Building-services and process-water contractors need an air-operated butterfly valve to shut off water and heating lines from a control cabinet. It should arrive as one unit, so that the fitter connects only pipe, air tube, power and signal cable. It must seal against flow from either side. One pipe must be removable while the valve holds back the water in the other.

Losing electric power must close the valve while air is present; losing air need not. A fitter must be able to open it without electricity. Open or closed must be readable from either side of the pipe, and each end position must be signalled to the cabinet and set separately. The drive, air control and signal unit must be exchangeable for other makes through ISO 5211 and VDI/VDE 3845 faces.

This is a middle-priced product. The maker is a valve shop with machining and hand assembly; tooling must suit the volume, and assembly must need only bench tools.

| Item | Target or limit |
|---|---|
| Yearly volume | 3,000 |
| Pipe flanges | EN 1092-2 PN16 DN80: 200 mm rim, eight M16 bolts on 160 mm |
| Face to face | 114 mm, within 1.5 |
| Water | 16 bar, up to 100 °C; shell test 24 bar |
| Air supply | 5 to 7 bar, normally 6 |
| Drive reserve | 1.5 times the valve's torque at 5 bar |
| Travel | 90°, each end adjustable by 4° |
| Life | 100,000 cycles at 6 bar |
| Control power | 220 V AC, at most 10 VA |
| Signals | 250 V, 2 A |
| Protection | IP65 |
| Space across pipe × along pipe × height | 250 × 160 × 520 mm |
| Mass | at most 16 kg |

The designer's answer:

**Holding water from both sides**

The pipes must come off one at a time, so a wafer body clamped by through bolts is out. I give the body two full flanges, each bolted to its own pipe. A loose rubber liner would lose its clamping when one pipe is removed, so the EPDM seat is vulcanised into the body. It also forms the gasket at both ends. EPDM suits hot water.

An offset disc usually seals better from one side than the other. I choose a disc centred on the stem, which treats both directions alike. It is 78 mm across and closes into a 76.4 mm rubber bore. That squeezes the 7.8 mm lining by 0.8 mm, about a tenth. Flat hubs press 1.2 mm into flats on the seat, so water is stopped before it reaches the stem holes. Open, the disc reaches 39 mm from the stem axis and stays inside the 57 mm half length.

At 16 bar the disc carries 4,778 mm² × 1.6 MPa = 7.6 kN, shared by bushes above and below. The smaller, 14 × 15 mm, sees 3.8 kN / 210 mm² = 18 MPa. The stem's weakest section is the 13.95 mm neck above the disc's drive square. Taking the lever to the middle of the upper bush, 24.8 mm, bending there is 3.8 kN × 24.8 mm / 266 mm³, or 354 MPa; the valve's 40 Nm makes that about 380. I therefore use 420 stainless, hardened to 34 HRC and ground, which yields above 700 MPa. The disc is investment cast 304, because its rounded rim and hubs would take long to mill.

The body is ductile iron, sand cast round one core. At the 24 bar test its 9 mm barrel wall sees 2.4 × 92 / 18 = 12 MPa, so casting practice sets the wall, not pressure. Two O-rings seal the neck and a screw plug closes the foot. If water reaches the O-rings, 16 bar pushes the stem up with about 405 N. A circlip on the stem, caught below a second one in the neck, holds it.

**Torque within 160 mm**

I estimate the valve's torque at 40 Nm, mostly rubber friction; this needs testing. The reserve then asks for 60 Nm at 5 bar.

Spring return would also close the valve without air, but the brief doesn't ask for that. Springs giving 60 Nm would leave only 18 of the 78 Nm I have at 5 bar, before they tighten. The drive is therefore double acting.

One piston on the same pinion would need a 117 mm bore. With 15.5 mm of wall for the air ports, 6.5 mm behind and a 28 mm control valve, that comes to 167 mm along the pipe. It would also push the pinion sideways with its full force. Two opposed pistons in an 83 mm bore cancel that push. Each gives 5,411 mm² × 0.5 MPa = 2.7 kN at 5 bar. On a 16 mm pitch radius the pair makes 87 Nm, or about 78 Nm if a tenth goes in friction. The actuator is 202 mm long over its caps, so it lies across the pipe.

At 7 bar the ideal torque is 121 Nm, just inside the 125 Nm that ISO 5211 allows for F05. I use that face, with spare F07 holes. An adapter fits the 14 mm stem square to the pinion's 17 mm socket.

The housing is an aluminium extrusion: one section carries the bore, the air gallery and the mounting faces, and sawing sets the length. Pistons and end caps are needed at 6,000 a year each, enough for die casting in A380. The rack teeth are cut afterwards. Acetal slide rings and pads keep aluminium off aluminium. The pinion is 42CrMo4, hobbed with 16 teeth of module 2.

A quarter turn moves each piston 25.1 mm. A stop cam on the pinion meets one M8 screw at each end, 12 mm off centre. At 7 bar a screw takes 121 Nm / 12 mm = 10.1 kN. On its 36.6 mm² stress area that is 276 MPa, against the 600 MPa yield of the class A4-80 screws I choose. Set 5° off, though, the cam meets the tip's rim: about 14 kN × 3.2 mm / 31 mm³ adds 1,400 MPa of bending. The tips must be domed and the bending worked out again before release. The rack ends stop 3.5 mm short of the opposite piston heads when closed, and 5° of extra closing uses 2.8 mm of that.

**Shifting air with 5.5 VA**

A small coil can't reliably drive the spool directly: it would have to push against a 25 N spring and seal friction over 6 mm. Instead it lifts a plunger 0.8 mm off a 1.2 mm nozzle, where 7 bar pushes with only 0.8 N. Pilot air then acts on a 22 mm piston, giving 190 N at 5 bar. Supply air on the 12 mm spool returns it with 57 N, helped by the spring. Without power, air goes to the outer chambers and closes the valve. A quarter-turn brass override lifts the same plunger by hand.

The spool block and pilot housing are 6061 bar, since drilling and turning suit their crossing passages. The spring cover is moulded in glass-filled nylon. Coil, core tube, plug, fittings and silencers are bought.

**Seeing and signalling the ends**

The switch box stands on a bent steel bracket 23 mm high, whose top sheet clears the 20 mm pinion end by 1 mm. The pinion's slot turns the box shaft. Two separately clamped cams work bought changeover microswitches, wired to a terminal board.

Box and lid are die cast. A lid on four screws means undoing all four for every cam setting. A threaded lid with an O-ring on its rim needs one lock screw and can be turned back to line up the windows. Under a clear dome, a red arch fills two windows facing the sides of the pipe when closed. A yellow cup shows when the arch turns away.

**Putting it together**

The seat is cured in the body, then bushes, seals and foot plug go in. The disc is pushed into the rubber and the stem lowered through it. In the actuator, the pinion rises through the stop cam and both pistons are wound in together; stop screws and caps follow. The actuator is bolted on with valve and drive closed, then the air valve. The switch plate is wired on the bench before it enters the box, and the finished box goes on last.

**Check against the brief**

- Volume: processes chosen for 3,000 a year. Price: not costed; parts and tooling must be quoted.
- One unit: provided; air fitting, coil plug and cable gland are fitted. Bench tools: met, as only press fits, clips, glue, solder and screws follow the moulded seat.
- Flanges: met, 200 mm with eight holes on 160 mm. The holes are 19 mm, as EN 1092-2 gives for M16 bolts; 18 mm would be 1 mm too tight. Face to face: met, 114 mm, or 115 mm over the free sealing ribs, within the 1.5 mm allowed.
- Water at 16 bar and 100 °C, the 24 bar shell test, and sealing with one pipe removed: to be tested. Taking one pipe off safely: missed, as the closed drive can't yet be locked.
- Air supply and drive reserve: about 1.9 times at 5 bar by calculation; the 40 Nm must be confirmed by test.
- Travel: 90° with 5° at each end, where 4° is asked; open until the stop screws are changed.
- Life: to be tested. I estimate up to 140 MPa in the rack's root fillets at 6 bar, against a yield of 160. At 7 bar the peak is 163 MPa, past yield, so the piston isn't yet fit for the full air supply. It needs a stronger alloy or coarser teeth before the life test.
- Control power: met, 5.5 of 10 VA. Signals: switches rated 16 A at 250 V, for the 2 A asked, and wiring fused at 3 A in the cabinet; the terminal board's rating must still be confirmed.
- Closing on power loss, hand opening, separate end signals and visible position: provided. Without air, only seat friction holds the closed disc. With one pipe off, a disc that turns could scald the fitter, so the drive must be made lockable in the closed position before release. The lock must bear 121 Nm, in case the coil is switched on at 7 bar. A fork over the pinion's flats, held between the bracket's legs, would press on each leg with at least 121 Nm / 38 mm = 3.2 kN, too much for 2 mm sheet. What carries this load, and how the fitter reaches and secures the lock, must still be worked out; the model has no lock.
- Exchangeable faces: met, with ISO 5211 F05 and the VDI/VDE 3845 patterns, 24 × 32 mm for the air valve and 80 × 30 mm on top.
- IP65: to be tested.
- Space: met, 222 × 143 × 470 mm in 250 × 160 × 520. Mass: met, 14.4 of 16 kg.

design.py (build123d, millimetres) builds the pieces and their assembly, and ends with product, the parts list, where each made piece names the folder of its shop programs. Its other words: bodies: what moves as one, the first standing still; joins: how the copies of a body hold; joints: a tree, each at 0 in the pose drawn; holds_by: the pair that keeps a setting, or hand, or load; stops: copies that meet at the end of a range; couples: gears, screws, belts and cables; followers: pushed along until they touch; springs: their two ends; order: each copy with the way it comes from, and how far; show: about six seconds of the product at work; stands: false if it is held, hung or bolted down; mounted: what a wall, door or bench holds; yearly: how many are made in a year; spec: the ratings, loads, sizes and flows of such a product; harnesses: wires and cables with their ends, holds and runs, cut to length. Part 1 of 2:

FILE: design.py
"""Flanged butterfly valve DN80 PN16 with rack-and-pinion actuator, 5/2 solenoid valve and limit switch box."""
from collections import namedtuple
from math import acos, cos, degrees, hypot, pi, radians, sin, tan

from build123d import *


RIGHT, LEFT, BACK, FRONT, UP, DOWN = (1, 0, 0), (-1, 0, 0), (0, 1, 0), (0, -1, 0), (0, 0, 1), (0, 0, -1)
SIDES = (1, -1)
STANDING = (Align.CENTER, Align.CENTER, Align.MIN)
COARSE = {2.5: 0.45, 3: 0.5, 4: 0.7, 5: 0.8, 6: 1, 8: 1.25}
G14, G14_PITCH, G14_DEPTH, PORT_WASHER = 13.157, 1.337, 12.5, 1  # ISO 228 G1/4

# Valve: the pipe runs along y, the stem along z
FLANGE_D, FLANGE_BACK, FLANGE_FACE, BOLT_CIRCLE = 200, 36, 53, 160  # EN 1092-2 PN16 DN80
RAISED_D, RAISED_H, FACE_TO_FACE = 138, 3, 114  # EN 558 series 13
BARREL_D, LINING_D, NECK_D, FOOT_Z = 110, 92, 32, -78
PAD_D, PAD_Z, PAD_T, COLLAR_D = 86, 145, 14, 36
F05, F07, F05_RECESS = 50, 70, (35, 3)  # ISO 5211
SEAT_D, SEAT_T, SEAT_MOUTH, SEAT_RIBS = 126, 3.5, 85, (45, 49.5, 54, 58.5)
SQUEEZE, HUB_SQUEEZE = 0.8, 1.2  # a tenth of the seat under the rim and under the hubs
DISC_D, DISC_H, DISC_BOSS, DISC_HUB = 78, 72, 24, 29
RIM_T, HUB_RECESS = 5, (18.5, 4)
STEM_D, TAIL_D, STEM_SQUARE, PLAY = 18, 14, 14, 0.05  # ISO 5211 F05 square
STEM_END, STEM_TOP, DRIVE_L = -61, PAD_Z + 15, 24
SEALS_Z, GLAND_Z, GLAND_D, GLAND_L = 110, 117, 24, 18
GLAND_TOP = GLAND_Z + GLAND_L
RETAINER_GROOVE, STEM_MARK = (27.2, 139, 1.3), (2, 1)  # DIN 472 26; the mark lies along the disc
SOCKET, SOCKET_L, ADAPTER_L = 17, 19, 18  # ISO 5211 F07 square
SAND_STOCK, DIE_STOCK, LEAD_IN, RAMP, EDGE_BREAK = 2, 0.5, 0.7, 30, 0.5
SAND_DRAFT = 1 / 45
SEAL_RAMP = 18  # ISO 3601-2 lead-in for O-rings
SEAL_SLOPE = tan(radians(SEAL_RAMP))
GATE_SINK = 0.5  # room for a gate's vestige

# Actuator: the bore runs along x
HOUSING_L, HOUSING_H, SIDE_Y, NAMUR_Y, BORE = 154, 106, 48, 57, 83
END, TOP = HOUSING_L / 2, HOUSING_H / 2
NAMUR_Z, NAMUR_W, NAMUR_H = -24, 24, 32
GALLERY, GALLERY_D = (-38, -29.5), 4  # feeds both end chambers
STOP_X, STOP_Z, CAP_SCREWS = 12, 31.5, 72
CAP_T, CAP_STEP, CAP_H, CAP_BOSS = 9, 12, 24, 70
CAP_GROOVE = (85.6, 91, 1.5)  # inside, outside, depth
MODULE, TEETH, BACKLASH, GEAR_W, RACK_W, RUN_OUT = 2, 16, 0.1, 44, 48, 17
PITCH_R, PHASE = MODULE * TEETH / 2, 0.75  # two teeth of each rack bear wherever the open stop is set
RACK_GAPS = [(k + PHASE) * pi * MODULE for k in range(-6, 2)]
STROKE = PITCH_R * pi / 2
HEAD_X, HEAD_T, HEAD_D, RACK_END, RIB_Z, RIB_T = 35.5, 13.5, 82.4, -32, 15, 3.5
GUIDE_X, GUIDE_Y, GUIDE_L, GUIDE_W = -12.5, -37.5, 24, 12
LOWER_D, UPPER_D, WAIST_D, THRUST_Z = 38, 18, 26, 42  # pinion seats
PINION_END, PINION_TOP, SLOT = 0.5 - TOP, TOP + 20, 4  # VDI/VDE 3845: shaft 20 high, slot 4 x 4
SPANNER, SPANNER_H, SOCKET_MOUTH = 12, 10, [(11.5, PINION_END), (SOCKET / 2, PINION_END + 2)]
STOP_CAM_R, STOP_CAM_T, STOP_CAM_H, STOP_SQUARE = 15, 8, 13.9, 19  # its ears clear the bore all round, so that the racks can be meshed
STOP_CAM_Z = STOP_Z - 5

# Solenoid valve: the spool runs along x
BLOCK_L, BLOCK_W, BLOCK_H, COVER_L, PILOT_L, EXHAUST_X = 82, 28, 48, 10, 30, 27.5
END_W = BLOCK_W - 1  # cover, pilot and coil clear the actuator, so that the block seats on its seals
SPOOL_D, SPOOL_NECK, SPOOL_L, SPOOL_STROKE, LAND_W = 12, 7, 88, 6, 5
LANDS = (-35.5, -NAMUR_W / 2, NAMUR_W / 2, 35.5)
CHAMBER_D, CHAMBERS = 13.4, ((EXHAUST_X, 7), (NAMUR_W / 2, 3.8), (0, 7), (-NAMUR_W / 2, 3.8), (-EXHAUST_X, 7))  # middle and width
SPRING_D, SPRING_WIRE, SPRING_L, SPRING_POCKET, SPOOL_STOP = 11, 1, 14, 8, 1.5
PILOT_D, PILOT_DEPTH, PILOT_T, NOZZLE_X, PASSAGE_Z, BREATHER = 22, 12, 6, 21.3, 17, (2, 0.5)  # the pilot piston ends its stroke on the block
NOZZLE_D, NOZZLE_LIP, NOZZLE_H, PLUNGER_ROOM, LIFT = 3, 1.7, 1, 11, 0.8
OVERRIDE_X, OVERRIDE_FLAT, OVERRIDE_SLOT = 20, 0.8, (1.5, 2)
OVERRIDE_TIP = NOZZLE_X + LIFT - OVERRIDE_X
OVERRIDE_D, OVERRIDE_MOUTH = 6, (6.6, 6)  # the wider mouth takes the O-ring clear past the pin's hole
NOTCH_R, NOTCH_Z, NOTCH_W = 1.95, -4.5, 2.2  # the override's pin stops it at off and at on
END_SCREWS, COVER_BLEND, COVER_RIB, RIB_PITCH = ((9, -18), (-9, 18)), 1, 1.5, 5.75
COIL_L, COIL_H, COIL_GAP, PLUG_L, PLUG_H, INSERT_H = 36, 36, 2, 34, 35, 19

# Switch box: z = 0 is its underside
BRACKET_H, BRACKET_L, BRACKET_W, SHEET, BEND_R = 23, 62, 38, 2, 1  # its top clears the pinion behind the box's rim
BRACKET_SPAN = 37  # the legs stand a ring spanner inside their bolts
FOOT_HOLES, BOX_BOLTS, SHAFT_HOLE = (50, 25), (21, 25), 22  # VDI/VDE 3845 top pattern 50 x 25
BOX_D, BOX_H, BOX_STEP, BOX_FLOOR, ENTRY_X, ENTRY_Z = 98, 50, 12, 4, 47, 24
LID_H, LID_TOP_D, LID_SPIGOT, OUTER_EARTH = 21, 58, 13, (-ENTRY_X, 0, 7)
LID_THREAD, LID_PITCH, MOUTH_D, MOUTH_H = 92, 1.5, 93.5, 5.5
LID_LAND, LID_GROOVE = MOUTH_D - 0.2, (90, -3.5, 3)
LOCK_Y, LOCK_W, LOCK_T = 53.5, 10, 6  # the lock screw at the back sets the windows along x
SHAFT_D, BUSH_D, BUSH_L, TANG_D, TANG_L = 10, 14, 10, 6, 9
PLATE_D, PLATE_W, PLATE_T, PLATE_Z, POSTS, EARTH = 84, 78, 3, 14, ((33, 12), (-33, 12)), (0, -35)
BOARD_L, BOARD_W, BOARD_T, BOARD_Y, BOARD_HOLES, BOARD_HOLE, SPACER_H = 58, 14, 1.6, -18.5, 50, 3.2, 6
SWITCH_AT, SWITCH_T = (9.5, 23.8), 10.3
SWITCH_HOLES, LEVER_AT = ((-11.1, 5.15), (11.1, -5.15)), (-11.5, 8.2)  # V3 pattern
LUGS = ((-9, -12), (18, 4.5), (18, -1.5))  # common, normally closed, normally open
LEVER_FREE, LEVER_SWING, PRESSED = 8.1, 9.3, (8.7, 0)  # with the valve closed the lower lever is pressed
CAM_R, LOBE_R, LOBE_ANGLE, CAM_T, ROLLER_ANGLE = 6.6, 10.5, 90, 8, 109  # a tripping cam's screw points past its switch
DOME_R, DOME_WALL, DOME_FLANGE, DOME_SCREWS, WINDOW = 25, 2, 3.5, 45, 40
SHROUD_R, FLAG_R, FLAG_WALL, FLAG_Z = DOME_R - DOME_WALL - 0.1, DOME_R - 4, 1.5, 2
OPEN_FLAG_R = FLAG_R - FLAG_WALL - PLAY

# Holes: where they start, which way they go, and (diameter, pitch, length) of their thread
Holes = namedtuple("Holes", "name places way d depth kind thread", defaults=("drill", None))


def tapped(name, places, way, d, length, pitch=None):
    pitch = pitch or COARSE[d]
    return Holes(name, places, way, round(d - pitch + 0.01, 1), round(length + 1.6 * pitch + 0.05, 1), "tap", (d, pitch, length))


def polar(r, angle):
    return r * cos(radians(angle)), r * sin(radians(angle))


def on_circle(d, n):
    return [polar(d / 2, (k + 0.5) * 360 / n) for k in range(n)]


def on_corners(w, h):
    return [(i * w / 2, j * h / 2) for i in SIDES for j in SIDES]


def on_level(places, z):
    return [(x, y, z) for x, y in places]


def mirrored(half):
    """A turned outline from its upper half."""
    return [(r, -place, *blend) for r, place, *blend in reversed(half)] + half


def gallery_feed(side, slant=25):
    out = Vector(0, *GALLERY).normalized()
    way = out * cos(radians(slant)) - Vector(side, 0, 0) * sin(radians(slant))
    return Holes("end chamber feed", [tuple(Vector(side * (END - 3), 0, 0) + out * BORE / 2 - way * 1.5)], tuple(way), 3, 9.5)


FLANGE_HOLES = [Holes("flange bolts", [(x, s * FLANGE_FACE, z) for x, z in on_circle(BOLT_CIRCLE, 8)], (0, -s, 0), 19, 20) for s in SIDES]
BODY_HOLES = [
    Holes("F05 recess", [(0, 0, PAD_Z)], DOWN, *F05_RECESS, "flat"),
    Holes("F05 bolts", on_level(on_circle(F05, 4), PAD_Z), DOWN, 6.6, PAD_T + 1),
    Holes("F07 bolts", on_level(on_circle(F07, 4), PAD_Z), DOWN, 9, PAD_T + 1),
    Holes("neck bush seat", [(0, 0, PAD_Z)], DOWN, STEM_D + 2, PAD_Z - 42, "ream"),
    Holes("seal pocket", [(0, 0, PAD_Z)], DOWN, GLAND_D - 1, PAD_Z - SEALS_Z, "bore"),
    Holes("gland bush seat", [(0, 0, PAD_Z)], DOWN, GLAND_D, PAD_Z - GLAND_Z, "bore"),
    Holes("retainer", [(0, 0, PAD_Z)], DOWN, GLAND_D + 2, PAD_Z - GLAND_TOP, "flat"),
    Holes("foot bush seat", [(0, 0, -44)], DOWN, TAIL_D + 2, 19, "ream"),
    Holes("foot plug face", [(0, 0, FOOT_Z - 4)], UP, 25, 4, "flat"),
    tapped("foot plug", [(0, 0, FOOT_Z)], UP, 18, 12.8, 1.5),
]
FAR_EDGES = [
    *[Holes("flange backs", [(x, s * (FLANGE_BACK - (FLANGE_D / 2 - abs(x)) * SAND_DRAFT), z) for x, z in on_circle(BOLT_CIRCLE, 8)], (0, s, 0), FLANGE_HOLES[0].d, 1) for s in SIDES],
    Holes("pad's underside", on_level(on_circle(F07, 4), PAD_Z - PAD_T), UP, BODY_HOLES[2].d, 1),
]
NAMUR_SCREWS = [(-s * NAMUR_W / 2, s * NAMUR_H / 2) for s in SIDES]
CODING = (NAMUR_W / 2, BLOCK_W / 2, NAMUR_H / 2)  # a set screw in the air face keeps the block from going on the wrong way round
HOUSING_HOLES = [
    Holes("lower pinion seat", [(0, 0, -TOP)], UP, LOWER_D, 18, "bore"),
    Holes("thrust face", [(0, 0, THRUST_Z - 4)], UP, 30, 4, "flat"),
    Holes("upper pinion seat", [(0, 0, THRUST_Z)], UP, UPPER_D, TOP - THRUST_Z + 0.5, "ream"),
    tapped("F05", on_level(on_circle(F05, 4), -TOP), UP, 6, 11),
    tapped("F07", on_level(on_circle(F07, 4), -TOP), UP, 8, 12),
    tapped("top pattern", on_level(on_corners(*FOOT_HOLES) + on_corners(80, 30), TOP), DOWN, 5, 8.3),
    tapped("NAMUR screws", [(x, -NAMUR_Y, NAMUR_Z + z) for x, z in on_corners(NAMUR_W, NAMUR_H)], BACK, 5, 9),
    tapped("air ports", [(s * NAMUR_W / 2, -NAMUR_Y, NAMUR_Z) for s in SIDES], BACK, G14, G14_DEPTH, G14_PITCH),
    Holes("centre chamber feed", [(-NAMUR_W / 2, 14 - NAMUR_Y, NAMUR_Z + 3.5)], BACK, GALLERY_D, 10),
    Holes("gallery feed", [(NAMUR_W / 2, 14 - NAMUR_Y, NAMUR_Z - 3.8)], BACK, 3.8, NAMUR_Y + GALLERY[0] - 13),
    Holes("stop screw seals", [(s * STOP_X, -SIDE_Y, STOP_Z) for s in SIDES], BACK, 11, 1.6, "flat"),  # packed full, so that the rubber fills the thread
    tapped("stop screws", [(s * STOP_X, -SIDE_Y, STOP_Z) for s in SIDES], BACK, 8, 29.5),
    *[tapped("cap screws", [(s * END, y, z) for y, z in on_corners(CAP_SCREWS, CAP_SCREWS)], (-s, 0, 0), 6, 15) for s in SIDES],
]
FEED_HOLES = [gallery_feed(s) for s in SIDES]
CAP_HOLES = [Holes("cap screws", [(0, y, z) for y, z in on_corners(CAP_SCREWS, CAP_SCREWS)], RIGHT, 6.6, CAP_STEP + 0.5)]
PORTS = [(x, 0, -BLOCK_H / 2) for x in (0, EXHAUST_X, -EXHAUST_X)]
BLOCK_HOLES = [
    tapped("inlet and exhausts", PORTS, UP, G14, G14_DEPTH, G14_PITCH),
    Holes("port throats", PORTS, UP, 5, BLOCK_H / 2 - 3),
    Holes("pilot riser", PORTS[:1], UP, 3.8, BLOCK_H / 2 + PASSAGE_Z),
    Holes("port seals", [(s * NAMUR_W / 2, BLOCK_W / 2, 0) for s in SIDES], FRONT, 20, 1.5, "flat"),
    Holes("outlets", [(s * NAMUR_W / 2, BLOCK_W / 2, z) for s in SIDES for z in (-3.5, 0, 3.5)], FRONT, 2.5, 11),
    Holes("coding hole", [CODING], FRONT, 5.5, 4),
    Holes("NAMUR screws", [(x, -BLOCK_W / 2, z) for x, z in NAMUR_SCREWS], BACK, 5.5, BLOCK_W + 0.5),
    Holes("screw heads", [(x, -BLOCK_W / 2, z) for x, z in NAMUR_SCREWS], BACK, 10, 5.5, "flat"),
    Holes("pilot passage", [(BLOCK_L / 2, 0, PASSAGE_Z)], LEFT, 4, BLOCK_L / 2 + 2.5),
    Holes("spool bore", [(BLOCK_L / 2, 0, 0)], LEFT, SPOOL_D, BLOCK_L + 0.5, "ream"),
    *[tapped("end screws", [(s * BLOCK_L / 2, y, z) for y, z in END_SCREWS], (-s, 0, 0), 3, 7.5) for s in SIDES],
]
SPOOL_HOLES = [  # supply air behind the spool returns it with the spring
    Holes("return passage", [(-SPOOL_L / 2, 0, 0)], RIGHT, 3.3, 38.5),
    Holes("return feed", [(-7.3, 0, SPOOL_NECK / 2)], DOWN, 2, SPOOL_NECK + 0.5),
]
PILOT_HOLES = [
    Holes("pilot cylinder", [(0, 0, 0)], RIGHT, PILOT_D, PILOT_DEPTH, "bore"),
    Holes("passage seal", [(0, 0, PASSAGE_Z)], RIGHT, 7.2, 1.15, "flat"),
    Holes("pilot passage", [(0, 0, PASSAGE_Z)], RIGHT, 2, 14.5),
    Holes("override pin", [(OVERRIDE_X + 3, END_W / 2, BLOCK_H / 2 + NOTCH_Z)], FRONT, 2, 18),
    Holes("cross passage", [(14.5, 0, BLOCK_H / 2)], DOWN, 2.5, BLOCK_H / 2 + 0.8),
    tapped("passage plug", [(14.5, 0, BLOCK_H / 2)], DOWN, 3, 5),
    Holes("override mouth", [(OVERRIDE_X, 0, BLOCK_H / 2)], DOWN, *OVERRIDE_MOUTH, "flat"),
    Holes("override seat", [(OVERRIDE_X, 0, BLOCK_H / 2)], DOWN, OVERRIDE_D, 14.5, "flat"),
    Holes("override tip", [(OVERRIDE_X, 0, BLOCK_H / 2)], DOWN, 2 * OVERRIDE_TIP + PLAY, BLOCK_H / 2 - 2.2, "flat"),
    Holes("plunger chamber", [(PILOT_L, 0, 0)], LEFT, PLUNGER_ROOM, PILOT_L - NOZZLE_X, "flat", (12, 1, 7.1)),
    Holes("tube seal", [(PILOT_L, 0, 0)], LEFT, 16, 1.15, "flat"),
    Holes("nozzle", [(NOZZLE_X, 0, 0)], LEFT, 1.2, NOZZLE_X - 14.5),
    Holes("transfer", [(NOZZLE_X, 0, -3.5)], LEFT, 1.2, NOZZLE_X - PILOT_DEPTH + 0.5),
    Holes("screw heads", [(PILOT_L, y, z) for y, z in END_SCREWS], LEFT, 6, 11, "flat"),
    Holes("end screws", [(PILOT_L, y, z) for y, z in END_SCREWS], LEFT, 3.4, PILOT_L + 0.5),
]
BRACKET_HOLES = [
    Holes("feet", on_level(on_corners(*FOOT_HOLES), 0), UP, 5.5, SHEET + 0.5),
    Holes("box bolts", on_level(on_corners(*BOX_BOLTS), BRACKET_H), DOWN, 5.5, SHEET + 0.5),
]
BOX_HOLES = [
    tapped("bracket bolts", on_level(on_corners(*BOX_BOLTS), 0), UP, 5, 9.3),
    tapped("plate and earth screws", on_level([*POSTS, EARTH], PLATE_Z), DOWN, 4, 7.5),
    *[Holes("entry face", [(s * BOX_D / 2, 0, ENTRY_Z)], (-s, 0, 0), 23.5, BOX_D / 2 - ENTRY_X, "flat") for s in SIDES],
    *[tapped("cable entry", [(s * ENTRY_X, 0, ENTRY_Z)], (-s, 0, 0), 16, 10, 1.5) for s in SIDES],
    Holes("outer earth face", [(-ENTRY_X - 1, *OUTER_EARTH[1:])], RIGHT, 9.5, 1, "flat"),
    tapped("outer earth screw", [OUTER_EARTH], RIGHT, 4, 7.5),
    Holes("lid lock", [(0, LOCK_Y, BOX_H)], DOWN, 4.5, LOCK_T),
]
LID_HOLES = [tapped("dome screws", on_level(on_corners(DOME_SCREWS, DOME_SCREWS), LID_H), DOWN, 4, 7.6), tapped("lock screw", [(0, LOCK_Y, LOCK_T)], DOWN, 4, LOCK_T + 1.5)]
SWITCH_SCREWS = [(SWITCH_AT[0] - x, SWITCH_AT[1] - y) for x, y in SWITCH_HOLES]
BOARD_SCREWS = [(s * BOARD_HOLES / 2, BOARD_Y) for s in SIDES]
PLATE_HOLES = [tapped("switches and board", on_level(SWITCH_SCREWS + BOARD_SCREWS, PLATE_T), DOWN, 3, PLATE_T + 1.5)]
CAM_HOLES = [tapped("set screw", [(LOBE_R, 0, CAM_T / 2)], LEFT, 3, 7)]

# Turned outlines as (radius, place along the axis), grooves as (root diameter, middle, width)
RECESS_Y, RAISED_Y = FACE_TO_FACE / 2 - SEAT_T, FLANGE_FACE + RAISED_H
FLANGE_PROFILE = [
    (40, RECESS_Y), (SEAT_D / 2, RECESS_Y), (SEAT_D / 2, RAISED_Y), (RAISED_D / 2 - RAISED_H, RAISED_Y), (RAISED_D / 2, FLANGE_FACE),
    (FLANGE_D / 2 - 1, FLANGE_FACE), (FLANGE_D / 2 + 1, FLANGE_FACE - 2), (FLANGE_D / 2 + 1, 62), (40, 62),
]
FLANGE_CUTS = [[(r, s * y) for r, y in FLANGE_PROFILE] for s in SIDES]
STEM_R, TAIL_R, DRIVE_Z = (STEM_D - PLAY) / 2, (TAIL_D - PLAY) / 2, DISC_H / 2 - DRIVE_L
STEM_PROFILE = [
    (TAIL_R - 0.7, STEM_END), (TAIL_R, STEM_END + 0.7 / SEAL_SLOPE), (TAIL_R, DRIVE_Z + 0.5),
    (STEM_R - 1, DRIVE_Z + 1.5), (STEM_R, DRIVE_Z + 1.5 + 1 / SEAL_SLOPE), (STEM_R, STEM_TOP - 1), (STEM_R - 1, STEM_TOP),
]
STEM_GROOVES = [(17, GLAND_TOP + 1.5, 1.3)]  # DIN 471 18, on the dry side of the seals
STEM_FLAT = (STEM_SQUARE - 0.03) / 2
STEM_SQUARES = [(DRIVE_Z, DISC_H / 2 - HUB_RECESS[1] + 0.2), (PAD_Z + 0.2, STEM_TOP + 1)]
DRIVE_END = STEM_SQUARES[0][1]
STEM_NECK = [(TAIL_R + 3, DRIVE_END + 1 + 3 / SEAL_SLOPE), (TAIL_R, DRIVE_END + 1), (TAIL_R, DRIVE_END), (TAIL_R + 3, DRIVE_END - 3)]  # its cone leads the journal into the seals
LOWER_R, UPPER_R, TIP_R = LOWER_D / 2 - 0.15, UPPER_D / 2 - 0.1, PITCH_R + MODULE
PINION_PROFILE = [
    (LOWER_R - 0.5, PINION_END), (LOWER_R, PINION_END + 0.5), (LOWER_R, 4 - GEAR_W / 2 - RUN_OUT), (TIP_R, 4 - GEAR_W / 2 - RUN_OUT),
    (TIP_R, GEAR_W / 2), (WAIST_D / 2, GEAR_W / 2), (WAIST_D / 2, THRUST_Z - 2), (UPPER_R, THRUST_Z - 2), (UPPER_R, PINION_TOP - 1), (UPPER_R - 0.5, PINION_TOP),
]
PINION_WAIST = [(d, -(GEAR_W + w) / 2, w) for d, w in ((WAIST_D + 4, RUN_OUT), (WAIST_D, RUN_OUT - 8))]  # the hob's run-out is stepped, to leave wall round the socket
PINION_GROOVES = [(34.7, -49.4, 2.7), (34.95, -44.1, 5.1), (14.95, 45.1, 5.1), (14.7, 50.3, 2.7), (17, TOP + 3.25, 1.3)]  # seal, bearing, bearing, seal, circlip
PISTON_GROOVES = [(77, HEAD_X + 3.6, 4.7), (79.7, HEAD_X + 9.7, 5)]  # seal, slide ring
LAND_R = SPOOL_D / 2 - PLAY
SPOOL_GROOVES = [(8.4, x, 2.4) for x in LANDS] + [(SPOOL_NECK, (a + b) / 2, b - a - LAND_W) for a, b in zip(LANDS, LANDS[1:])]
CHAMBER_RAMP = (CHAMBER_D - SPOOL_D) / 2 / tan(radians(RAMP))
CHAMBER_PROFILES = [[(r, x + u) for r, u in mirrored([(CHAMBER_D / 2, w / 2 - CHAMBER_RAMP), (SPOOL_D / 2, w / 2)])] for x, w in CHAMBERS]
SPOOL_PROFILE = mirrored([(LAND_R, LANDS[-1] + LAND_W / 2), (SPOOL_NECK / 2, LANDS[-1] + LAND_W / 2), (SPOOL_NECK / 2, SPOOL_L / 2)])
PILOT_PROFILE = [(PILOT_D / 2 - 0.08, 0), (PILOT_D / 2 - 0.08, PILOT_T - 0.5), (2.5, PILOT_T - 0.5), (2.5, PILOT_T)]
PILOT_GROOVES = [(18.4, 2.7, 2.6)]
OVERRIDE_PROFILE = [(OVERRIDE_TIP, -21.6), (OVERRIDE_TIP, -14), (2.6, -14), (2.97, -13.3), (2.97, 0), (3.75, 0), (3.75, 4.5), (3.25, 5)]
OVERRIDE_GROOVES = [(4.4, -11, 1.4)]
OVERRIDE_LEAD_IN = [(d / 2, -OVERRIDE_MOUTH[1] - (OVERRIDE_MOUTH[0] - d) / 2 / SEAL_SLOPE) for d in (OVERRIDE_MOUTH[0], OVERRIDE_D)]
SPIGOT_PROFILE = [(LID_THREAD / 2 - 1, -LID_SPIGOT), (LID_THREAD / 2, 1 - LID_SPIGOT), (LID_THREAD / 2, LID_GROOVE[1]), (LID_LAND / 2, LID_GROOVE[1]), (LID_LAND / 2, 0)]
SHAFT_R, SHAFT_END, SHAFT_TOP = (SHAFT_D - PLAY) / 2, -2.4, BOX_H + LID_H - 1
SHAFT_PROFILE = [
    (TANG_D / 2, SHAFT_END - SLOT), (TANG_D / 2, SHAFT_END), (SHAFT_R - 0.4, SHAFT_END), (SHAFT_R, SHAFT_END + 0.8),
    (SHAFT_R, SHAFT_TOP - 0.8), (SHAFT_R - 0.4, SHAFT_TOP), (TANG_D / 2, SHAFT_TOP), (TANG_D / 2, SHAFT_TOP + TANG_L - 1.5), (TANG_D / 2 - 1, SHAFT_TOP + TANG_L),
]
SHAFT_GROOVES = [(7.5, BUSH_L / 2, 2), (7.5, SHAFT_TOP - 4.5, 2), (9.6, -0.6, 1.1), (9.6, BUSH_L + 0.6, 1.1)]  # two seals, two circlips


# ---------------------------------------------------------------- features

def at(point, way=UP):
    return Plane(point, z_dir=way).location


def outline(*corners):
    """A face through the corners (u, v) or (u, v, radius)."""
    with BuildSketch() as face:
        Polygon(*[c[:2] for c in corners], align=None)
        for u, v, r in (c for c in corners if len(c) == 3):
            fillet(face.vertices().sort_by_distance((u, v, 0))[0], r)
    return face.sketch


def revolved(axis, *corners, arc=360):
    """The outline (radius, place along the axis) turned about "X", "Y" or "Z"."""
    with BuildPart() as solid:
        with BuildSketch({"X": Plane.YX, "Y": Plane.XY, "Z": Plane.XZ}[axis]):
            add(outline(*corners))
        revolve(axis=getattr(Axis, axis), revolution_arc=arc)
    return solid.part


def turned(axis, profile):
    return revolved(axis, (0, profile[0][1]), *profile, (0, profile[-1][1]))


def drafted(sketch, height, angle, plane=Plane.XY, blend=0):
    """The sketch drawn up from the plane, narrowing by the draft angle."""
    solids = []
    for face in sketch.faces():
        with BuildPart() as solid:
            extrude(face, height, UP)
            draft(solid.faces() - solid.faces().filter_by(Plane.XY), Plane.XY, angle)
            if blend:
                fillet(solid.faces().sort_by(Axis.Z)[-1].edges(), blend)
        solids.append(plane.location * solid.solid())
    return solids


def groove(axis, grooves):
    for d, middle, w in grooves:
        add(revolved(axis, (d / 2, middle - w / 2), (d, middle - w / 2), (d, middle + w / 2), (d / 2, middle + w / 2)), mode=Mode.SUBTRACT)


def drill(table):
    for holes in table:
        with Locations(*[at(place, holes.way) for place in holes.places]):
            Cylinder(holes.d / 2, holes.depth, align=STANDING, mode=Mode.SUBTRACT)
            if holes.thread:
                Cylinder(holes.thread[0] / 2, holes.thread[2], align=STANDING, mode=Mode.SUBTRACT)


def lead_in(d, *mouths):
    with Locations(*mouths):
        Cone(d / 2 + LEAD_IN, d / 2 - LEAD_IN, 2 * LEAD_IN, align=STANDING, mode=Mode.SUBTRACT)


def flats(w, h, z0, z1):
    """Cuts a shaft down to w x h between two heights."""
    with BuildPart() as waste:
        with BuildSketch(Plane.XY.offset(z0)):
            Circle(w + h)
            Rectangle(w, h, mode=Mode.SUBTRACT)
        extrude(amount=z1 - z0)
    add(waste.part, mode=Mode.SUBTRACT)


def hexagon(across, z0, z1):
    with BuildPart() as nut:
        with BuildSketch(Plane.XY.offset(z0)):
            RegularPolygon(across / 2, 6, major_radius=False)
        extrude(amount=z1 - z0)
        r, c = 0.49 * across, 0.06 * across
        add(turned("Z", [(r, z0), (1.2 * r, z0 + c), (1.2 * r, z1 - c), (r, z1)]), mode=Mode.INTERSECT)
    return nut.part


# ---------------------------------------------------------------- valve

def cast_plate(d, low, high):
    """A round plate that thickens toward the parting at x = 0."""
    r, rise = d / 2 + 1, d / 2 * SAND_DRAFT
    with BuildPart() as plate:
        with BuildSketch(Plane.XZ):
            Polygon((-r, low), (0, low - rise), (r, low), (r, high), (0, high + rise), (-r, high), align=None)
        extrude(amount=d, both=True)
        add(turned("Z", [(d / 2 - 4, low - 3), (d / 2, low + 1), (d / 2, high + 3)]), mode=Mode.INTERSECT)
    return plate.part


def body_casting():
    """The body without its cored bore, with stock on flanges and pad."""
    under = PAD_Z - PAD_T
    with BuildPart() as casting:
        for s in SIDES:
            add(cast_plate(FLANGE_D, FLANGE_BACK, RAISED_Y + SAND_STOCK), rotation=(90 * s, 0, 0))
        Cylinder(BARREL_D / 2, 2 * FLANGE_FACE, rotation=(90, 0, 0))
        fillet(casting.edges(Select.NEW), 5)
        add(revolved("Z", (0, FOOT_Z - SAND_STOCK - 1), (NECK_D / 2, FOOT_Z - SAND_STOCK, 3), (NECK_D / 2, under - 5, 5), (COLLAR_D / 2 + 2, under), (0, under)))
        fillet(casting.edges().filter_by(GeomType.BSPLINE).filter_by_position(Axis.Y, -NECK_D / 2, NECK_D / 2), 3)
        add(cast_plate(PAD_D, under - SAND_STOCK, PAD_Z + SAND_STOCK))
    return casting.part


def make_body():
    with BuildPart() as body:
        add(body_casting())
        Cylinder(LINING_D / 2, 2 * FACE_TO_FACE, rotation=(90, 0, 0), mode=Mode.SUBTRACT)
        for cut in FLANGE_CUTS:
            add(revolved("Y", *cut), mode=Mode.SUBTRACT)
        split(bisect_by=Plane.XY.offset(PAD_Z), keep=Keep.BOTTOM)
        with BuildSketch(Plane.XY.offset(PAD_Z - PAD_T)):  # seat of the bolt heads
            Circle(PAD_D)
            Circle(COLLAR_D / 2, mode=Mode.SUBTRACT)
        extrude(amount=-6, mode=Mode.SUBTRACT)
        chamfer(body.edges().filter_by(GeomType.CIRCLE).filter_by(lambda edge: abs(edge.radius - PAD_D / 2) < PLAY), EDGE_BREAK)
        drill(FLANGE_HOLES + BODY_HOLES)
        for holes in FLANGE_HOLES + FAR_EDGES:
            with Locations(*[at(place, holes.way) for place in holes.places]):
                Cone(holes.d / 2 + 3 * LEAD_IN, holes.d / 2 - LEAD_IN, 4 * LEAD_IN, mode=Mode.SUBTRACT)
        lead_in(GLAND_D, at((0, 0, GLAND_TOP), DOWN))
        lead_in(STEM_D + 2, at((0, 0, SEALS_Z), DOWN))
        d, middle, w = RETAINER_GROOVE
        with Locations((0, 0, middle)):
            Cylinder(d / 2, w, mode=Mode.SUBTRACT)
    return body.part


def make_seat():
    end, flat = FACE_TO_FACE / 2, DISC_H / 2 - HUB_SQUEEZE
    with BuildPart() as seat:
        with Locations(at((0, 0, flat)), at((0, 0, -flat), DOWN)):  # flats that seal the disc's hubs
            Cone(16, 36, 12, align=STANDING)
        Cylinder(LINING_D / 2 - 1, FACE_TO_FACE, rotation=(90, 0, 0), mode=Mode.INTERSECT)
        with BuildSketch():
            add(outline((DISC_D / 2 - SQUEEZE, 0), (DISC_D / 2 - SQUEEZE, 4), (DISC_D / 2 + 1, 12), (SEAT_MOUTH / 2, end, 1), (SEAT_D / 2, end), (SEAT_D / 2, end - SEAT_T), (LINING_D / 2, end - SEAT_T), (LINING_D / 2, 0)))
            with Locations(*[(r, end - 0.7) for r in SEAT_RIBS]):
                Circle(1.2)
            mirror(about=Plane.XZ)
        revolve(axis=Axis.Y)
        with Locations(*[at((0, y, z), BACK) for y, z in on_corners(FACE_TO_FACE, sum(SEAT_RIBS[:2]))]):  # pips in line with the stem
            Cylinder(2, 0.6)
        for d, way in ((STEM_D, UP), (TAIL_D, DOWN)):
            with Locations(at((0, 0, 0), way)):
                Cylinder(d / 2 - SQUEEZE, LINING_D, align=STANDING, mode=Mode.SUBTRACT)
    return seat.part


def disc_casting(stock=0.5):
    """Rim and hubs are cast round, so that they ride up onto the rubber."""
    r, end = DISC_D / 2 + stock, DISC_H / 2 + stock
    with BuildPart() as casting:
        add(turned("Y", mirrored([(r, RIM_T / 2, RIM_T / 2 - 0.1), (r - 4, RIM_T / 2), (8, 5)])))
        Box(2 * DISC_D, DISC_D, 2 * end, mode=Mode.INTERSECT)
        add(turned("Z", mirrored([(DISC_BOSS / 2, end - 7, 3), (DISC_HUB / 2, end - 4, 1), (DISC_HUB / 2, end, 2)])))
    return casting.part


def make_disc():
    with BuildPart() as disc:
        add(disc_casting())
        Sphere(DISC_D / 2, rotation=(0, 0, 90), mode=Mode.INTERSECT)
        Box(2 * DISC_D, DISC_D, DISC_H, mode=Mode.INTERSECT)
        Cylinder(TAIL_D / 2, DISC_D, mode=Mode.SUBTRACT)
        with Locations((0, 0, DISC_H / 2)):  # takes the stem's ramps
            Hole(HUB_RECESS[0] / 2, HUB_RECESS[1])
        with BuildSketch(Plane.XY.offset(DRIVE_Z)):  # drive square
            RectangleRounded(STEM_SQUARE + 0.02, STEM_SQUARE + 0.02, 1)
        extrude(amount=DRIVE_L, mode=Mode.SUBTRACT)
    return disc.part


def make_stem():
    with BuildPart() as stem:
        add(turned("Z", STEM_PROFILE))
        groove("Z", STEM_GROOVES)
        for z0, z1 in STEM_SQUARES:
            flats(2 * STEM_FLAT, 2 * STEM_FLAT, z0, z1)
        add(revolved("Z", *STEM_NECK), mode=Mode.SUBTRACT)
        with Locations((0, 0, STEM_TOP)):
            Box(STEM_D, STEM_MARK[0], 2 * STEM_MARK[1], mode=Mode.SUBTRACT)
    return stem.part


def make_adapter():
    with BuildPart() as adapter:
        with BuildSketch():
            RectangleRounded(SOCKET, SOCKET, 1.5)
            RectangleRounded(STEM_SQUARE + 0.02, STEM_SQUARE + 0.02, 1, mode=Mode.SUBTRACT)
        extrude(amount=ADAPTER_L)
    return adapter.part


# ---------------------------------------------------------------- actuator

def housing_outline():
    half = [(24, TOP, 2), (26, 47.5, 2), (SIDE_Y, 44, 3), (SIDE_Y, 10, 2), (NAMUR_Y, 5.5, 2), (NAMUR_Y, -49, 2), (46, -50, 2), (43, -TOP, 2)]
    return outline(*half, *[(-y, z, r) for y, z, r in reversed(half)])


def make_housing():
    with BuildPart() as housing:
        with BuildSketch(Plane.YZ):
            add(housing_outline())
            Circle(BORE / 2, mode=Mode.SUBTRACT)
            with Locations(GALLERY):
                Circle(GALLERY_D / 2, mode=Mode.SUBTRACT)
        extrude(amount=END, both=True)
        lead_in(BORE, at((END, 0, 0), LEFT), at((-END, 0, 0), RIGHT))
        drill(HOUSING_HOLES + FEED_HOLES)
        lead_in(LOWER_D, at((0, 0, -TOP)))
        lead_in(UPPER_D, at((0, 0, THRUST_Z)))
    return housing.part


def end_cap_casting():
    face = Plane.YZ.offset(-DIE_STOCK)
    with BuildSketch() as step:
        RectangleRounded(93, 87, 7)
    with BuildSketch() as pockets:  # leave a wall of 2 round the seal and a land behind the gallery plug
        add(outline((47.5, 6, 1), (54, 3, 1.5), (54, -46, 1.5), (42.3, -46, 1.5), (42.3, -27, 1), (39, -27, 1), (43.6, -19, 20), (47.5, -8, 20)))
        add(outline((45.5, 16, 1), (45.5, 41, 1), (42.3, 41, 1), (42.3, 29.5, 1), (38, 29.5, 1)))
        add(outline((29.5, 38, 1), (29.5, 44, 1), (23.5, 45, 2), (21.5, 50, 1), (-4, 50, 1), (17, 45, 1)))
        add(outline((29.5, -38, 1), (29.5, -43, 1), (39.5, -43, 1), (39.5, -50, 1), (-4, -50, 1), (17, -45, 1)))
        mirror(about=Plane.YZ)
    with BuildPart() as casting:
        add(drafted(housing_outline(), CAP_T + DIE_STOCK, 1.6, face))
        add(drafted(step.sketch, CAP_STEP - CAP_T, 3, Plane.YZ.offset(CAP_T)))
        fillet(casting.faces().filter_by(Plane.YZ).sort_by(Axis.X)[1].inner_wires()[0].edges(), 0.8)
        add(turned("X", [(CAP_BOSS / 2 + 2, CAP_T), (CAP_BOSS / 2 + 2, CAP_STEP), (CAP_BOSS / 2, CAP_STEP, 1), (CAP_BOSS / 2 - 0.6, CAP_H, 2)]))
        add(turned("X", [(BORE / 2, -DIE_STOCK), (BORE / 2 - 0.7, CAP_STEP - 4.5, 1.5), (CAP_BOSS / 2 - 4, CAP_STEP - 4.5, 2), (CAP_BOSS / 2 - 5, CAP_H - 4.5, 2)]), mode=Mode.SUBTRACT)
        with Locations(*[at((-DIE_STOCK, y, z), RIGHT) for _, y, z in CAP_HOLES[0].places]):
            Cone(3.1, 2.45, CAP_STEP + DIE_STOCK, align=STANDING, mode=Mode.SUBTRACT)
        add(drafted(pockets.sketch, 6.5, 4, face, 0.5), mode=Mode.SUBTRACT)
    return casting.part


def make_end_cap():
    inside, outside, depth = CAP_GROOVE
    with BuildPart() as cap:
        add(end_cap_casting())
        split(bisect_by=Plane.YZ)
        with BuildSketch(Plane.YZ):
            Circle(outside / 2)
            Circle(inside / 2, mode=Mode.SUBTRACT)
        extrude(amount=depth, mode=Mode.SUBTRACT)
        drill(CAP_HOLES)
    return cap.part


def piston_casting():
    back, tips = HEAD_X + HEAD_T, MODULE - PITCH_R + 0.25
    half = [(RACK_W / 2, tips, 1.5), (RACK_W / 2, -24, 1.5), (10.5, -22, 1.5), (10.5, -39.6, 1.5)]
    with BuildSketch() as rack:  # a box beam: two webs stand behind the teeth
        add(outline(*half, *[(-z, y, r) for z, y, r in reversed(half)]))
        with Locations((0, -27.5)):
            RectangleRounded(12, 10, 1.5, mode=Mode.SUBTRACT)
    with BuildSketch() as pockets:
        Circle(35)
        with GridLocations(2 * RIB_Z, 0, 2, 1):
            Rectangle(RIB_T, BORE, mode=Mode.SUBTRACT)
        fillet(pockets.vertices(), 1.5)
    with BuildSketch() as roots:
        with Locations(*[(s * RIB_Z, -3) for s in SIDES]):
            Rectangle(RIB_T, 30)
    with BuildPart() as gussets:  # carry the rack's moment into the ribs, and clear the pinion
        add(drafted(roots.sketch, 20, 1.5, Plane.ZY.offset(-HEAD_X)))
        split(bisect_by=Plane((HEAD_X - 2, 12, 0), z_dir=(2, -1, 0)))
    with BuildPart() as casting:
        add(turned("X", [(HEAD_D / 2 + 0.35, HEAD_X), (HEAD_D / 2 + 0.75, back)]))
        add(drafted(pockets.sketch, HEAD_T - 4, 3, Plane.ZY.offset(-back), 0.8), mode=Mode.SUBTRACT)
        add(drafted(rack.sketch, HEAD_X - RACK_END, 0.7, Plane.ZY.offset(-HEAD_X)))
        add(gussets.part)
        fillet(casting.faces().filter_by(Plane.YZ).sort_by(SortBy.AREA)[-1].inner_wires()[0].edges(), 0.8)
    return casting.part


def make_piston():
    gap, slope = (pi * MODULE / 2 + BACKLASH) / 2, tan(radians(20))
    with BuildPart() as piston:
        add(piston_casting())
        groove("X", [(HEAD_D, HEAD_X + HEAD_T / 2, HEAD_T + 2), *PISTON_GROOVES])
        with BuildSketch() as gaps:
            with Locations(*[(x, -PITCH_R) for x in RACK_GAPS]):
                Polygon(*[(s * (gap + slope * y), y) for s, y in ((-1, -1.25 * MODULE), (1, -1.25 * MODULE), (1, 1.25 * MODULE), (-1, 1.25 * MODULE))], align=None)
            fillet(gaps.vertices().group_by(Axis.Y)[0], 0.45 * MODULE)
        extrude(amount=RACK_W, both=True, mode=Mode.SUBTRACT)
        with BuildSketch(Plane.XZ.offset(-GUIDE_Y)):
            with Locations((GUIDE_X, 0)):
                SlotOverall(GUIDE_L, GUIDE_W)
        extrude(amount=4, mode=Mode.SUBTRACT)
    return piston.part


def make_slide_ring():
    d, _, w = PISTON_GROOVES[1]
    return make_split_ring(d, BORE - 0.3, w - 0.2)


def make_guide_pad():
    with BuildPart() as pad:
        with BuildSketch():
            SlotOverall(GUIDE_L - 0.2, GUIDE_W - 0.2)
            Rectangle(GUIDE_L - 0.2 - 2 * GATE_SINK, GUIDE_W, mode=Mode.INTERSECT)  # flat ends keep the gate off the pocket's wall
        extrude(amount=5, taper=1)
        with Locations((0, 0, GUIDE_Y)):
            Cylinder(BORE / 2 - 0.1, 2 * GUIDE_L, rotation=(0, 90, 0), mode=Mode.INTERSECT)
    return pad.part


def tooth_gap():
    base, root = PITCH_R * cos(radians(20)), PITCH_R - 1.25 * MODULE

    def flank(r, side):
        involute = [tan(a) - a for a in (acos(base / max(r, base)), radians(20))]
        return polar(r, side * degrees(pi / TEETH / 2 + BACKLASH / PITCH_R / 2 + involute[0] - involute[1]))

    with BuildSketch() as gap:
        with BuildLine():
            for s in SIDES:
                Line(flank(root, s), flank(base, s))
                Spline(*[flank(r, s) for r in (base, PITCH_R - 0.5, PITCH_R, PITCH_R + 1, TIP_R + 0.5)])
            for r in (root, TIP_R + 0.5):
                Line(flank(r, 1), flank(r, -1))
        make_face()
        fillet(gap.vertices().group_by(Axis.X)[0], 0.45 * MODULE)
    return gap.sketch


def make_pinion():
    with BuildPart() as pinion:
        add(turned("Z", PINION_PROFILE))
        groove("Z", PINION_WAIST + PINION_GROOVES)
        with BuildSketch():
            with PolarLocations(0, TEETH, (PHASE - 0.5) * 360 / TEETH):
                add(tooth_gap())
        extrude(amount=GEAR_W / 2, both=True, mode=Mode.SUBTRACT)
        with BuildSketch(Plane.XY.offset(STOP_CAM_Z)):  # square for the stop cam
            Circle(WAIST_D)
            RectangleRounded(STOP_SQUARE - PLAY, STOP_SQUARE - PLAY, 4, mode=Mode.SUBTRACT)
        extrude(amount=STOP_CAM_H, mode=Mode.SUBTRACT)
        with BuildSketch(Plane.XY.offset(PINION_END)):
            RectangleRounded(SOCKET + PLAY, SOCKET + PLAY, 1)
        extrude(amount=SOCKET_L, mode=Mode.SUBTRACT)
        with Locations((0, 0, PINION_END)):  # room for the broach's chips
            Cylinder(SOCKET / 2, SOCKET_L + 2, align=STANDING, mode=Mode.SUBTRACT)
        add(turned("Z", SOCKET_MOUTH), mode=Mode.SUBTRACT)
        flats(SPANNER, WAIST_D, PINION_TOP - SPANNER_H, PINION_TOP)
        with Locations((0, 0, PINION_TOP)):
            Box(SLOT, WAIST_D, 2 * SLOT, mode=Mode.SUBTRACT)
    return pinion.part


def stop_cam_outline():
    """Each ear meets one stop screw, a quarter turn apart."""
    r, ear = STOP_CAM_R, STOP_X + 5
    return outline((-r, -r, r), (ear, -r, 1), (ear, ear, ear), (-r, ear, 1))


def make_stop_cam():
    with BuildPart() as cam:
        with BuildSketch():
            add(stop_cam_outline())
        extrude(amount=STOP_CAM_T)
        Cylinder(STOP_CAM_R - 1, STOP_CAM_H, align=STANDING)
        with BuildSketch():
            RectangleRounded(STOP_SQUARE, STOP_SQUARE, 4)
        extrude(amount=STOP_CAM_H, mode=Mode.SUBTRACT)
    return cam.part


# ---------------------------------------------------------------- solenoid valve

def make_spool_block():
    with BuildPart() as block:
        with BuildSketch(Plane.YZ):
            RectangleRounded(BLOCK_W, BLOCK_H, 1)
        extrude(amount=BLOCK_L / 2, both=True)
        drill(BLOCK_HOLES)
        for profile in CHAMBER_PROFILES:  # the ports open below the bore, and the O-rings meet only ramps
            add(turned("X", profile), mode=Mode.SUBTRACT)
        lead_in(SPOOL_D, at((BLOCK_L / 2, 0, 0), LEFT), at((-BLOCK_L / 2, 0, 0), RIGHT))
    return block.part


def make_spool():
    with BuildPart() as spool:
        add(turned("X", SPOOL_PROFILE))
        groove("X", SPOOL_GROOVES)
        drill(SPOOL_HOLES)
    return spool.part


def make_spool_spring():
    return make_ring(SPRING_D - 2 * SPRING_WIRE, SPRING_D, SPRING_L)


def make_spring_cover():
    boss, pocket, lean = SPOOL_D / 2 + 4, SPOOL_D / 2 + 0.4, SPRING_POCKET * tan(radians(1))
    with BuildSketch() as face:
        RectangleRounded(BLOCK_H, END_W, 1)
    with BuildSketch() as hollow:  # cored round the spring pocket and the screws
        Rectangle(BLOCK_H - 5, END_W - 4)
        with Locations(*[(z, y) for y, z in END_SCREWS]):
            Rectangle(8, 8, mode=Mode.SUBTRACT)
        with GridLocations(0, RIB_PITCH, 1, 3):  # ribs hold the pocket down on its O-ring
            Rectangle(BLOCK_H, COVER_RIB, mode=Mode.SUBTRACT)
        Rectangle(COVER_RIB, END_W, mode=Mode.SUBTRACT)
        fillet(hollow.vertices(), 1.5)
    with BuildPart() as cover:
        add(drafted(face.sketch, COVER_L, 1, Plane.ZY))
        add(drafted(hollow.sketch, SPRING_POCKET, 1, Plane.ZY, COVER_BLEND), mode=Mode.SUBTRACT)
        add(turned("X", [(boss, 0), (boss + lean, -SPRING_POCKET, COVER_BLEND), (boss + 2, -SPRING_POCKET), (boss + 2, -COVER_L)]))
        add(turned("X", [(pocket, 0), (pocket - lean, -SPRING_POCKET, 0.7)]), mode=Mode.SUBTRACT)
        with BuildSketch(Plane.YZ.offset(-SPRING_POCKET)):  # keeps an overrunning spool from closing up the spring, and leaves its passage open
            Circle(SPOOL_NECK / 2 + 0.5)
            Rectangle(1.5, SPOOL_D, mode=Mode.SUBTRACT)
        extrude(amount=SPOOL_STOP)
        with Locations(*[at((-COVER_L, y, z), LEFT) for y, z in END_SCREWS]):
            CounterBoreHole(1.7, 3, 3.5)
        with Locations(at((0, 0, 0), LEFT)):  # O-ring recess
            Cylinder(8.5, 1.15, align=STANDING, mode=Mode.SUBTRACT)
    return cover.part


def make_pilot_housing():
    lip, foot, wall, floor = NOZZLE_LIP / 2, NOZZLE_D / 2, PLUNGER_ROOM / 2, NOZZLE_X - NOZZLE_H
    with BuildPart() as housing:
        with BuildSketch(Plane.YZ):
            RectangleRounded(END_W, BLOCK_H, 1)
        extrude(amount=PILOT_L)
        with Locations((0, 0, -BLOCK_H / 2)):  # vents the back of the piston
            Box(2 * BREATHER[1], BREATHER[0], BLOCK_H / 2, align=STANDING, mode=Mode.SUBTRACT)
        drill(PILOT_HOLES)
        add(revolved("X", (lip, NOZZLE_X), (foot, NOZZLE_X + lip - foot), (foot, floor), (wall, floor), (wall, NOZZLE_X)), mode=Mode.SUBTRACT)  # leaves the nozzle as a raised seat
        lead_in(PILOT_D, at((0, 0, 0), RIGHT))
        with Locations((OVERRIDE_X, 0, BLOCK_H / 2)):
            add(turned("Z", OVERRIDE_LEAD_IN), mode=Mode.SUBTRACT)
    return housing.part


def make_pilot_piston():
    with BuildPart() as piston:
        add(turned("X", PILOT_PROFILE))
        groove("X", PILOT_GROOVES)
    return piston.part


def make_override():
    with BuildPart() as screw:
        add(turned("Z", OVERRIDE_PROFILE))
        groove("Z", OVERRIDE_GROOVES)
        with BuildSketch(Plane.XY.offset(NOTCH_Z)):  # two flats a quarter turn apart
            Circle(4)
            add(outline((NOTCH_R, 5), (-5, 5), (-5, -NOTCH_R), (NOTCH_R, -NOTCH_R, NOTCH_R)), mode=Mode.SUBTRACT)
        extrude(amount=NOTCH_W / 2, both=True, mode=Mode.SUBTRACT)
        with Locations((0, 0, OVERRIDE_PROFILE[-1][1])):
            Box(OVERRIDE_SLOT[0], 10, 2 * OVERRIDE_SLOT[1], mode=Mode.SUBTRACT)
        with Locations((OVERRIDE_FLAT + 2, 0, OVERRIDE_PROFILE[0][1])):  # turned off this flat, the tip lifts the plunger
            Box(4, 6, 3, align=STANDING, mode=Mode.SUBTRACT)
    return screw.part


# ---------------------------------------------------------------- switch box

def make_bracket():
    leg, big = BRACKET_SPAN / 2, BEND_R + SHEET
    half = [(leg, BRACKET_H, big), (leg, SHEET, BEND_R), (BRACKET_L / 2, SHEET), (BRACKET_L / 2, 0), (leg - SHEET, 0, big), (leg - SHEET, BRACKET_H - SHEET, BEND_R)]
    with BuildPart() as bracket:
        with BuildSketch(Plane.XZ):
            add(outline(*half, *[(-x, *rest) for x, *rest in reversed(half)]))
        extrude(amount=BRACKET_W / 2, both=True)
        Cylinder(SHAFT_HOLE / 2, BRACKET_H, align=STANDING, mode=Mode.SUBTRACT)
        drill(BRACKET_HOLES)
    return bracket.part


def lock_ear(face, way):
    with BuildSketch() as ear:
        with Locations((0, LOCK_Y - 1.2)):
            RectangleRounded(LOCK_W, LOCK_W + 2, 2)
    return [solid if way == UP else solid.mirror(Plane.XY.offset(face)) for solid in drafted(ear.sketch, LOCK_T + DIE_STOCK, 2, Plane.XY.offset(face))]


def switch_box_casting():
    r, top = BOX_D / 2, BOX_H + DIE_STOCK
    with BuildPart() as room:
        add(turned("Z", [(r - 9, BOX_FLOOR, 3), (r - 5.3, BOX_STEP + 2, 3), (r - 4.3, top)]))
        with BuildSketch(Plane.XZ):  # the wall is thicker at the cable entries
            add(outline((ENTRY_X - 7, 0), (ENTRY_X - 6, ENTRY_Z + 10.5), (r, ENTRY_Z + 10.5), (r, 0)))
            mirror(about=Plane.YZ)
        extrude(amount=r, both=True, mode=Mode.SUBTRACT)
        Cone(12.8, 12.2, BUSH_L, align=STANDING, mode=Mode.SUBTRACT)
        with Locations(*on_corners(*BOX_BOLTS)):
            Cone(5.4, 4.6, PLATE_Z, align=STANDING, mode=Mode.SUBTRACT)
        with Locations(*POSTS, EARTH):
            Cone(4.6, 3.8, PLATE_Z, align=STANDING, mode=Mode.SUBTRACT)
        with Locations((7 - ENTRY_X, 0)):  # keeps the outer earth's hole blind
            Cone(4.6, 3.8, BOX_STEP, align=STANDING, mode=Mode.SUBTRACT)
    with BuildSketch() as lugs:
        with Locations(*[Rot(0, 0, a) * Pos(r - 6.5, 0) for a in (38, 142, 218, 322)]):
            RectangleRounded(10, 16, 2)
        with Locations((6.2 - r, 0)):  # pad of the outer earth
            RectangleRounded(10, 13, 2)
    with BuildPart() as casting:
        add(turned("Z", [(r - 6, 0, 6), (r - 1.8, BOX_STEP), (r - 0.6, BOX_STEP), (r, top)]))
        add(drafted(lugs.sketch, BOX_STEP - 1, 3, Plane((0, 0, BOX_STEP), RIGHT, DOWN)))
        add(lock_ear(top, DOWN))
        add(room.part, mode=Mode.SUBTRACT)
        Cone(BUSH_D / 2 - 1, BUSH_D / 2 - 0.4, BUSH_L, align=STANDING, mode=Mode.SUBTRACT)
    return casting.part


def make_switch_box():
    core, end = (LID_THREAD - LID_PITCH) / 2, BOX_H - LID_SPIGOT - 0.5
    with BuildPart() as box:
        add(switch_box_casting())
        split(bisect_by=Plane.XY.offset(BOX_H), keep=Keep.BOTTOM)
        add(turned("Z", [(core, end - 1.5 * LID_PITCH), (core, end), (LID_THREAD / 2, end), (LID_THREAD / 2, BOX_H - MOUTH_H), (MOUTH_D / 2, BOX_H - MOUTH_H), (MOUTH_D / 2, BOX_H)]), mode=Mode.SUBTRACT)
        Cylinder(BUSH_D / 2, BUSH_L, align=STANDING, mode=Mode.SUBTRACT)
        lead_in(MOUTH_D, at((0, 0, BOX_H), DOWN))
        drill(BOX_HOLES)
    return box.part

def lid_casting():
    r, spigot, end = BOX_D / 2, LID_THREAD / 2 + 0.4, -LID_SPIGOT - DIE_STOCK
    with BuildPart() as room:
        add(turned("Z", [(r - 6.7, end), (r - 7.5, 7.5, 3), (LID_TOP_D / 2 - 1.5, LID_H - 4, 3), (11, LID_H - 4, 1.5), (10.5, LID_H - BUSH_L), (BUSH_D / 2 - 0.4, LID_H - BUSH_L), (BUSH_D / 2 - 1, LID_H)]))
        with Locations(*LID_HOLES[0].places):
            add(turned("Z", [(3.6, -11.5, 1), (4.4, 0)]), mode=Mode.SUBTRACT)
    with BuildPart() as casting:
        add(turned("Z", [(spigot, end), (spigot + 0.8, -DIE_STOCK, 0.8), (r, -DIE_STOCK), (r - 0.3, 7, 5), (LID_TOP_D / 2, LID_H)]))
        add(lock_ear(-DIE_STOCK, UP))
        with Locations(*LID_HOLES[0].places):
            add(turned("Z", [(5.4, -8), (5, 0)]))
            add(turned("Z", [(1.05, -7), (1.55, 0)]), mode=Mode.SUBTRACT)
        add(room.part, mode=Mode.SUBTRACT)
    return casting.part


def make_lid():
    with BuildPart() as lid:
        add(lid_casting())
        split(bisect_by=Plane.XY.offset(-LID_SPIGOT))
        add(revolved("Z", *SPIGOT_PROFILE, (BOX_D, 0), (BOX_D, -LID_SPIGOT)), mode=Mode.SUBTRACT)
        groove("Z", [LID_GROOVE])
        Cylinder(BUSH_D / 2, LID_H, align=STANDING, mode=Mode.SUBTRACT)
        drill(LID_HOLES)
    return lid.part


def make_box_shaft():
    with BuildPart() as shaft:
        add(turned("Z", SHAFT_PROFILE))
        groove("Z", SHAFT_GROOVES)
        for z in (SHAFT_END - TANG_L, SHAFT_TOP):
            flats(SLOT - 0.1, SHAFT_D, z, z + TANG_L)
    return shaft.part


def switch_cam_outline():
    ramp = LOBE_ANGLE + degrees(acos(CAM_R / LOBE_R))
    with BuildSketch() as face:
        with BuildLine():
            ThreePointArc(polar(LOBE_R, -LOBE_ANGLE), (LOBE_R, 0), polar(LOBE_R, LOBE_ANGLE))
            ThreePointArc(polar(CAM_R, ramp), (-CAM_R, 0), polar(CAM_R, -ramp))
            for s in SIDES:
                Line(polar(LOBE_R, s * LOBE_ANGLE), polar(CAM_R, s * ramp))
        make_face()
        fillet(face.vertices().group_by(Axis.X)[-1], 0.5)
        Circle(SHAFT_D / 2 + PLAY, mode=Mode.SUBTRACT)
    return face.sketch


def make_switch_cam():
    with BuildPart() as cam:
        extrude(switch_cam_outline(), CAM_T, UP)
        drill(CAM_HOLES)
    return cam.part


def switch_plate_outline():
    with BuildSketch() as plate:
        Circle(PLATE_D / 2)
        Rectangle(PLATE_W, 2 * PLATE_D, mode=Mode.INTERSECT)
        Circle(SHAFT_HOLE / 2, mode=Mode.SUBTRACT)
        with Locations(*POSTS):
            Circle(2.25, mode=Mode.SUBTRACT)
        with Locations((0, -PLATE_D / 2)):  # clears the earth post
            SlotOverall(26, 12, rotation=90, mode=Mode.SUBTRACT)
    return plate.sketch


def make_switch_plate():
    with BuildPart() as plate:
        extrude(switch_plate_outline(), PLATE_T)
        drill(PLATE_HOLES)
    return plate.part


def make_terminal_board():
    with BuildPart() as board:
        with BuildSketch():
            Rectangle(BOARD_L, BOARD_W)
            with GridLocations(BOARD_HOLES, 0, 2, 1):
                Circle(BOARD_HOLE / 2, mode=Mode.SUBTRACT)
        extrude(amount=BOARD_T)
    return board.part
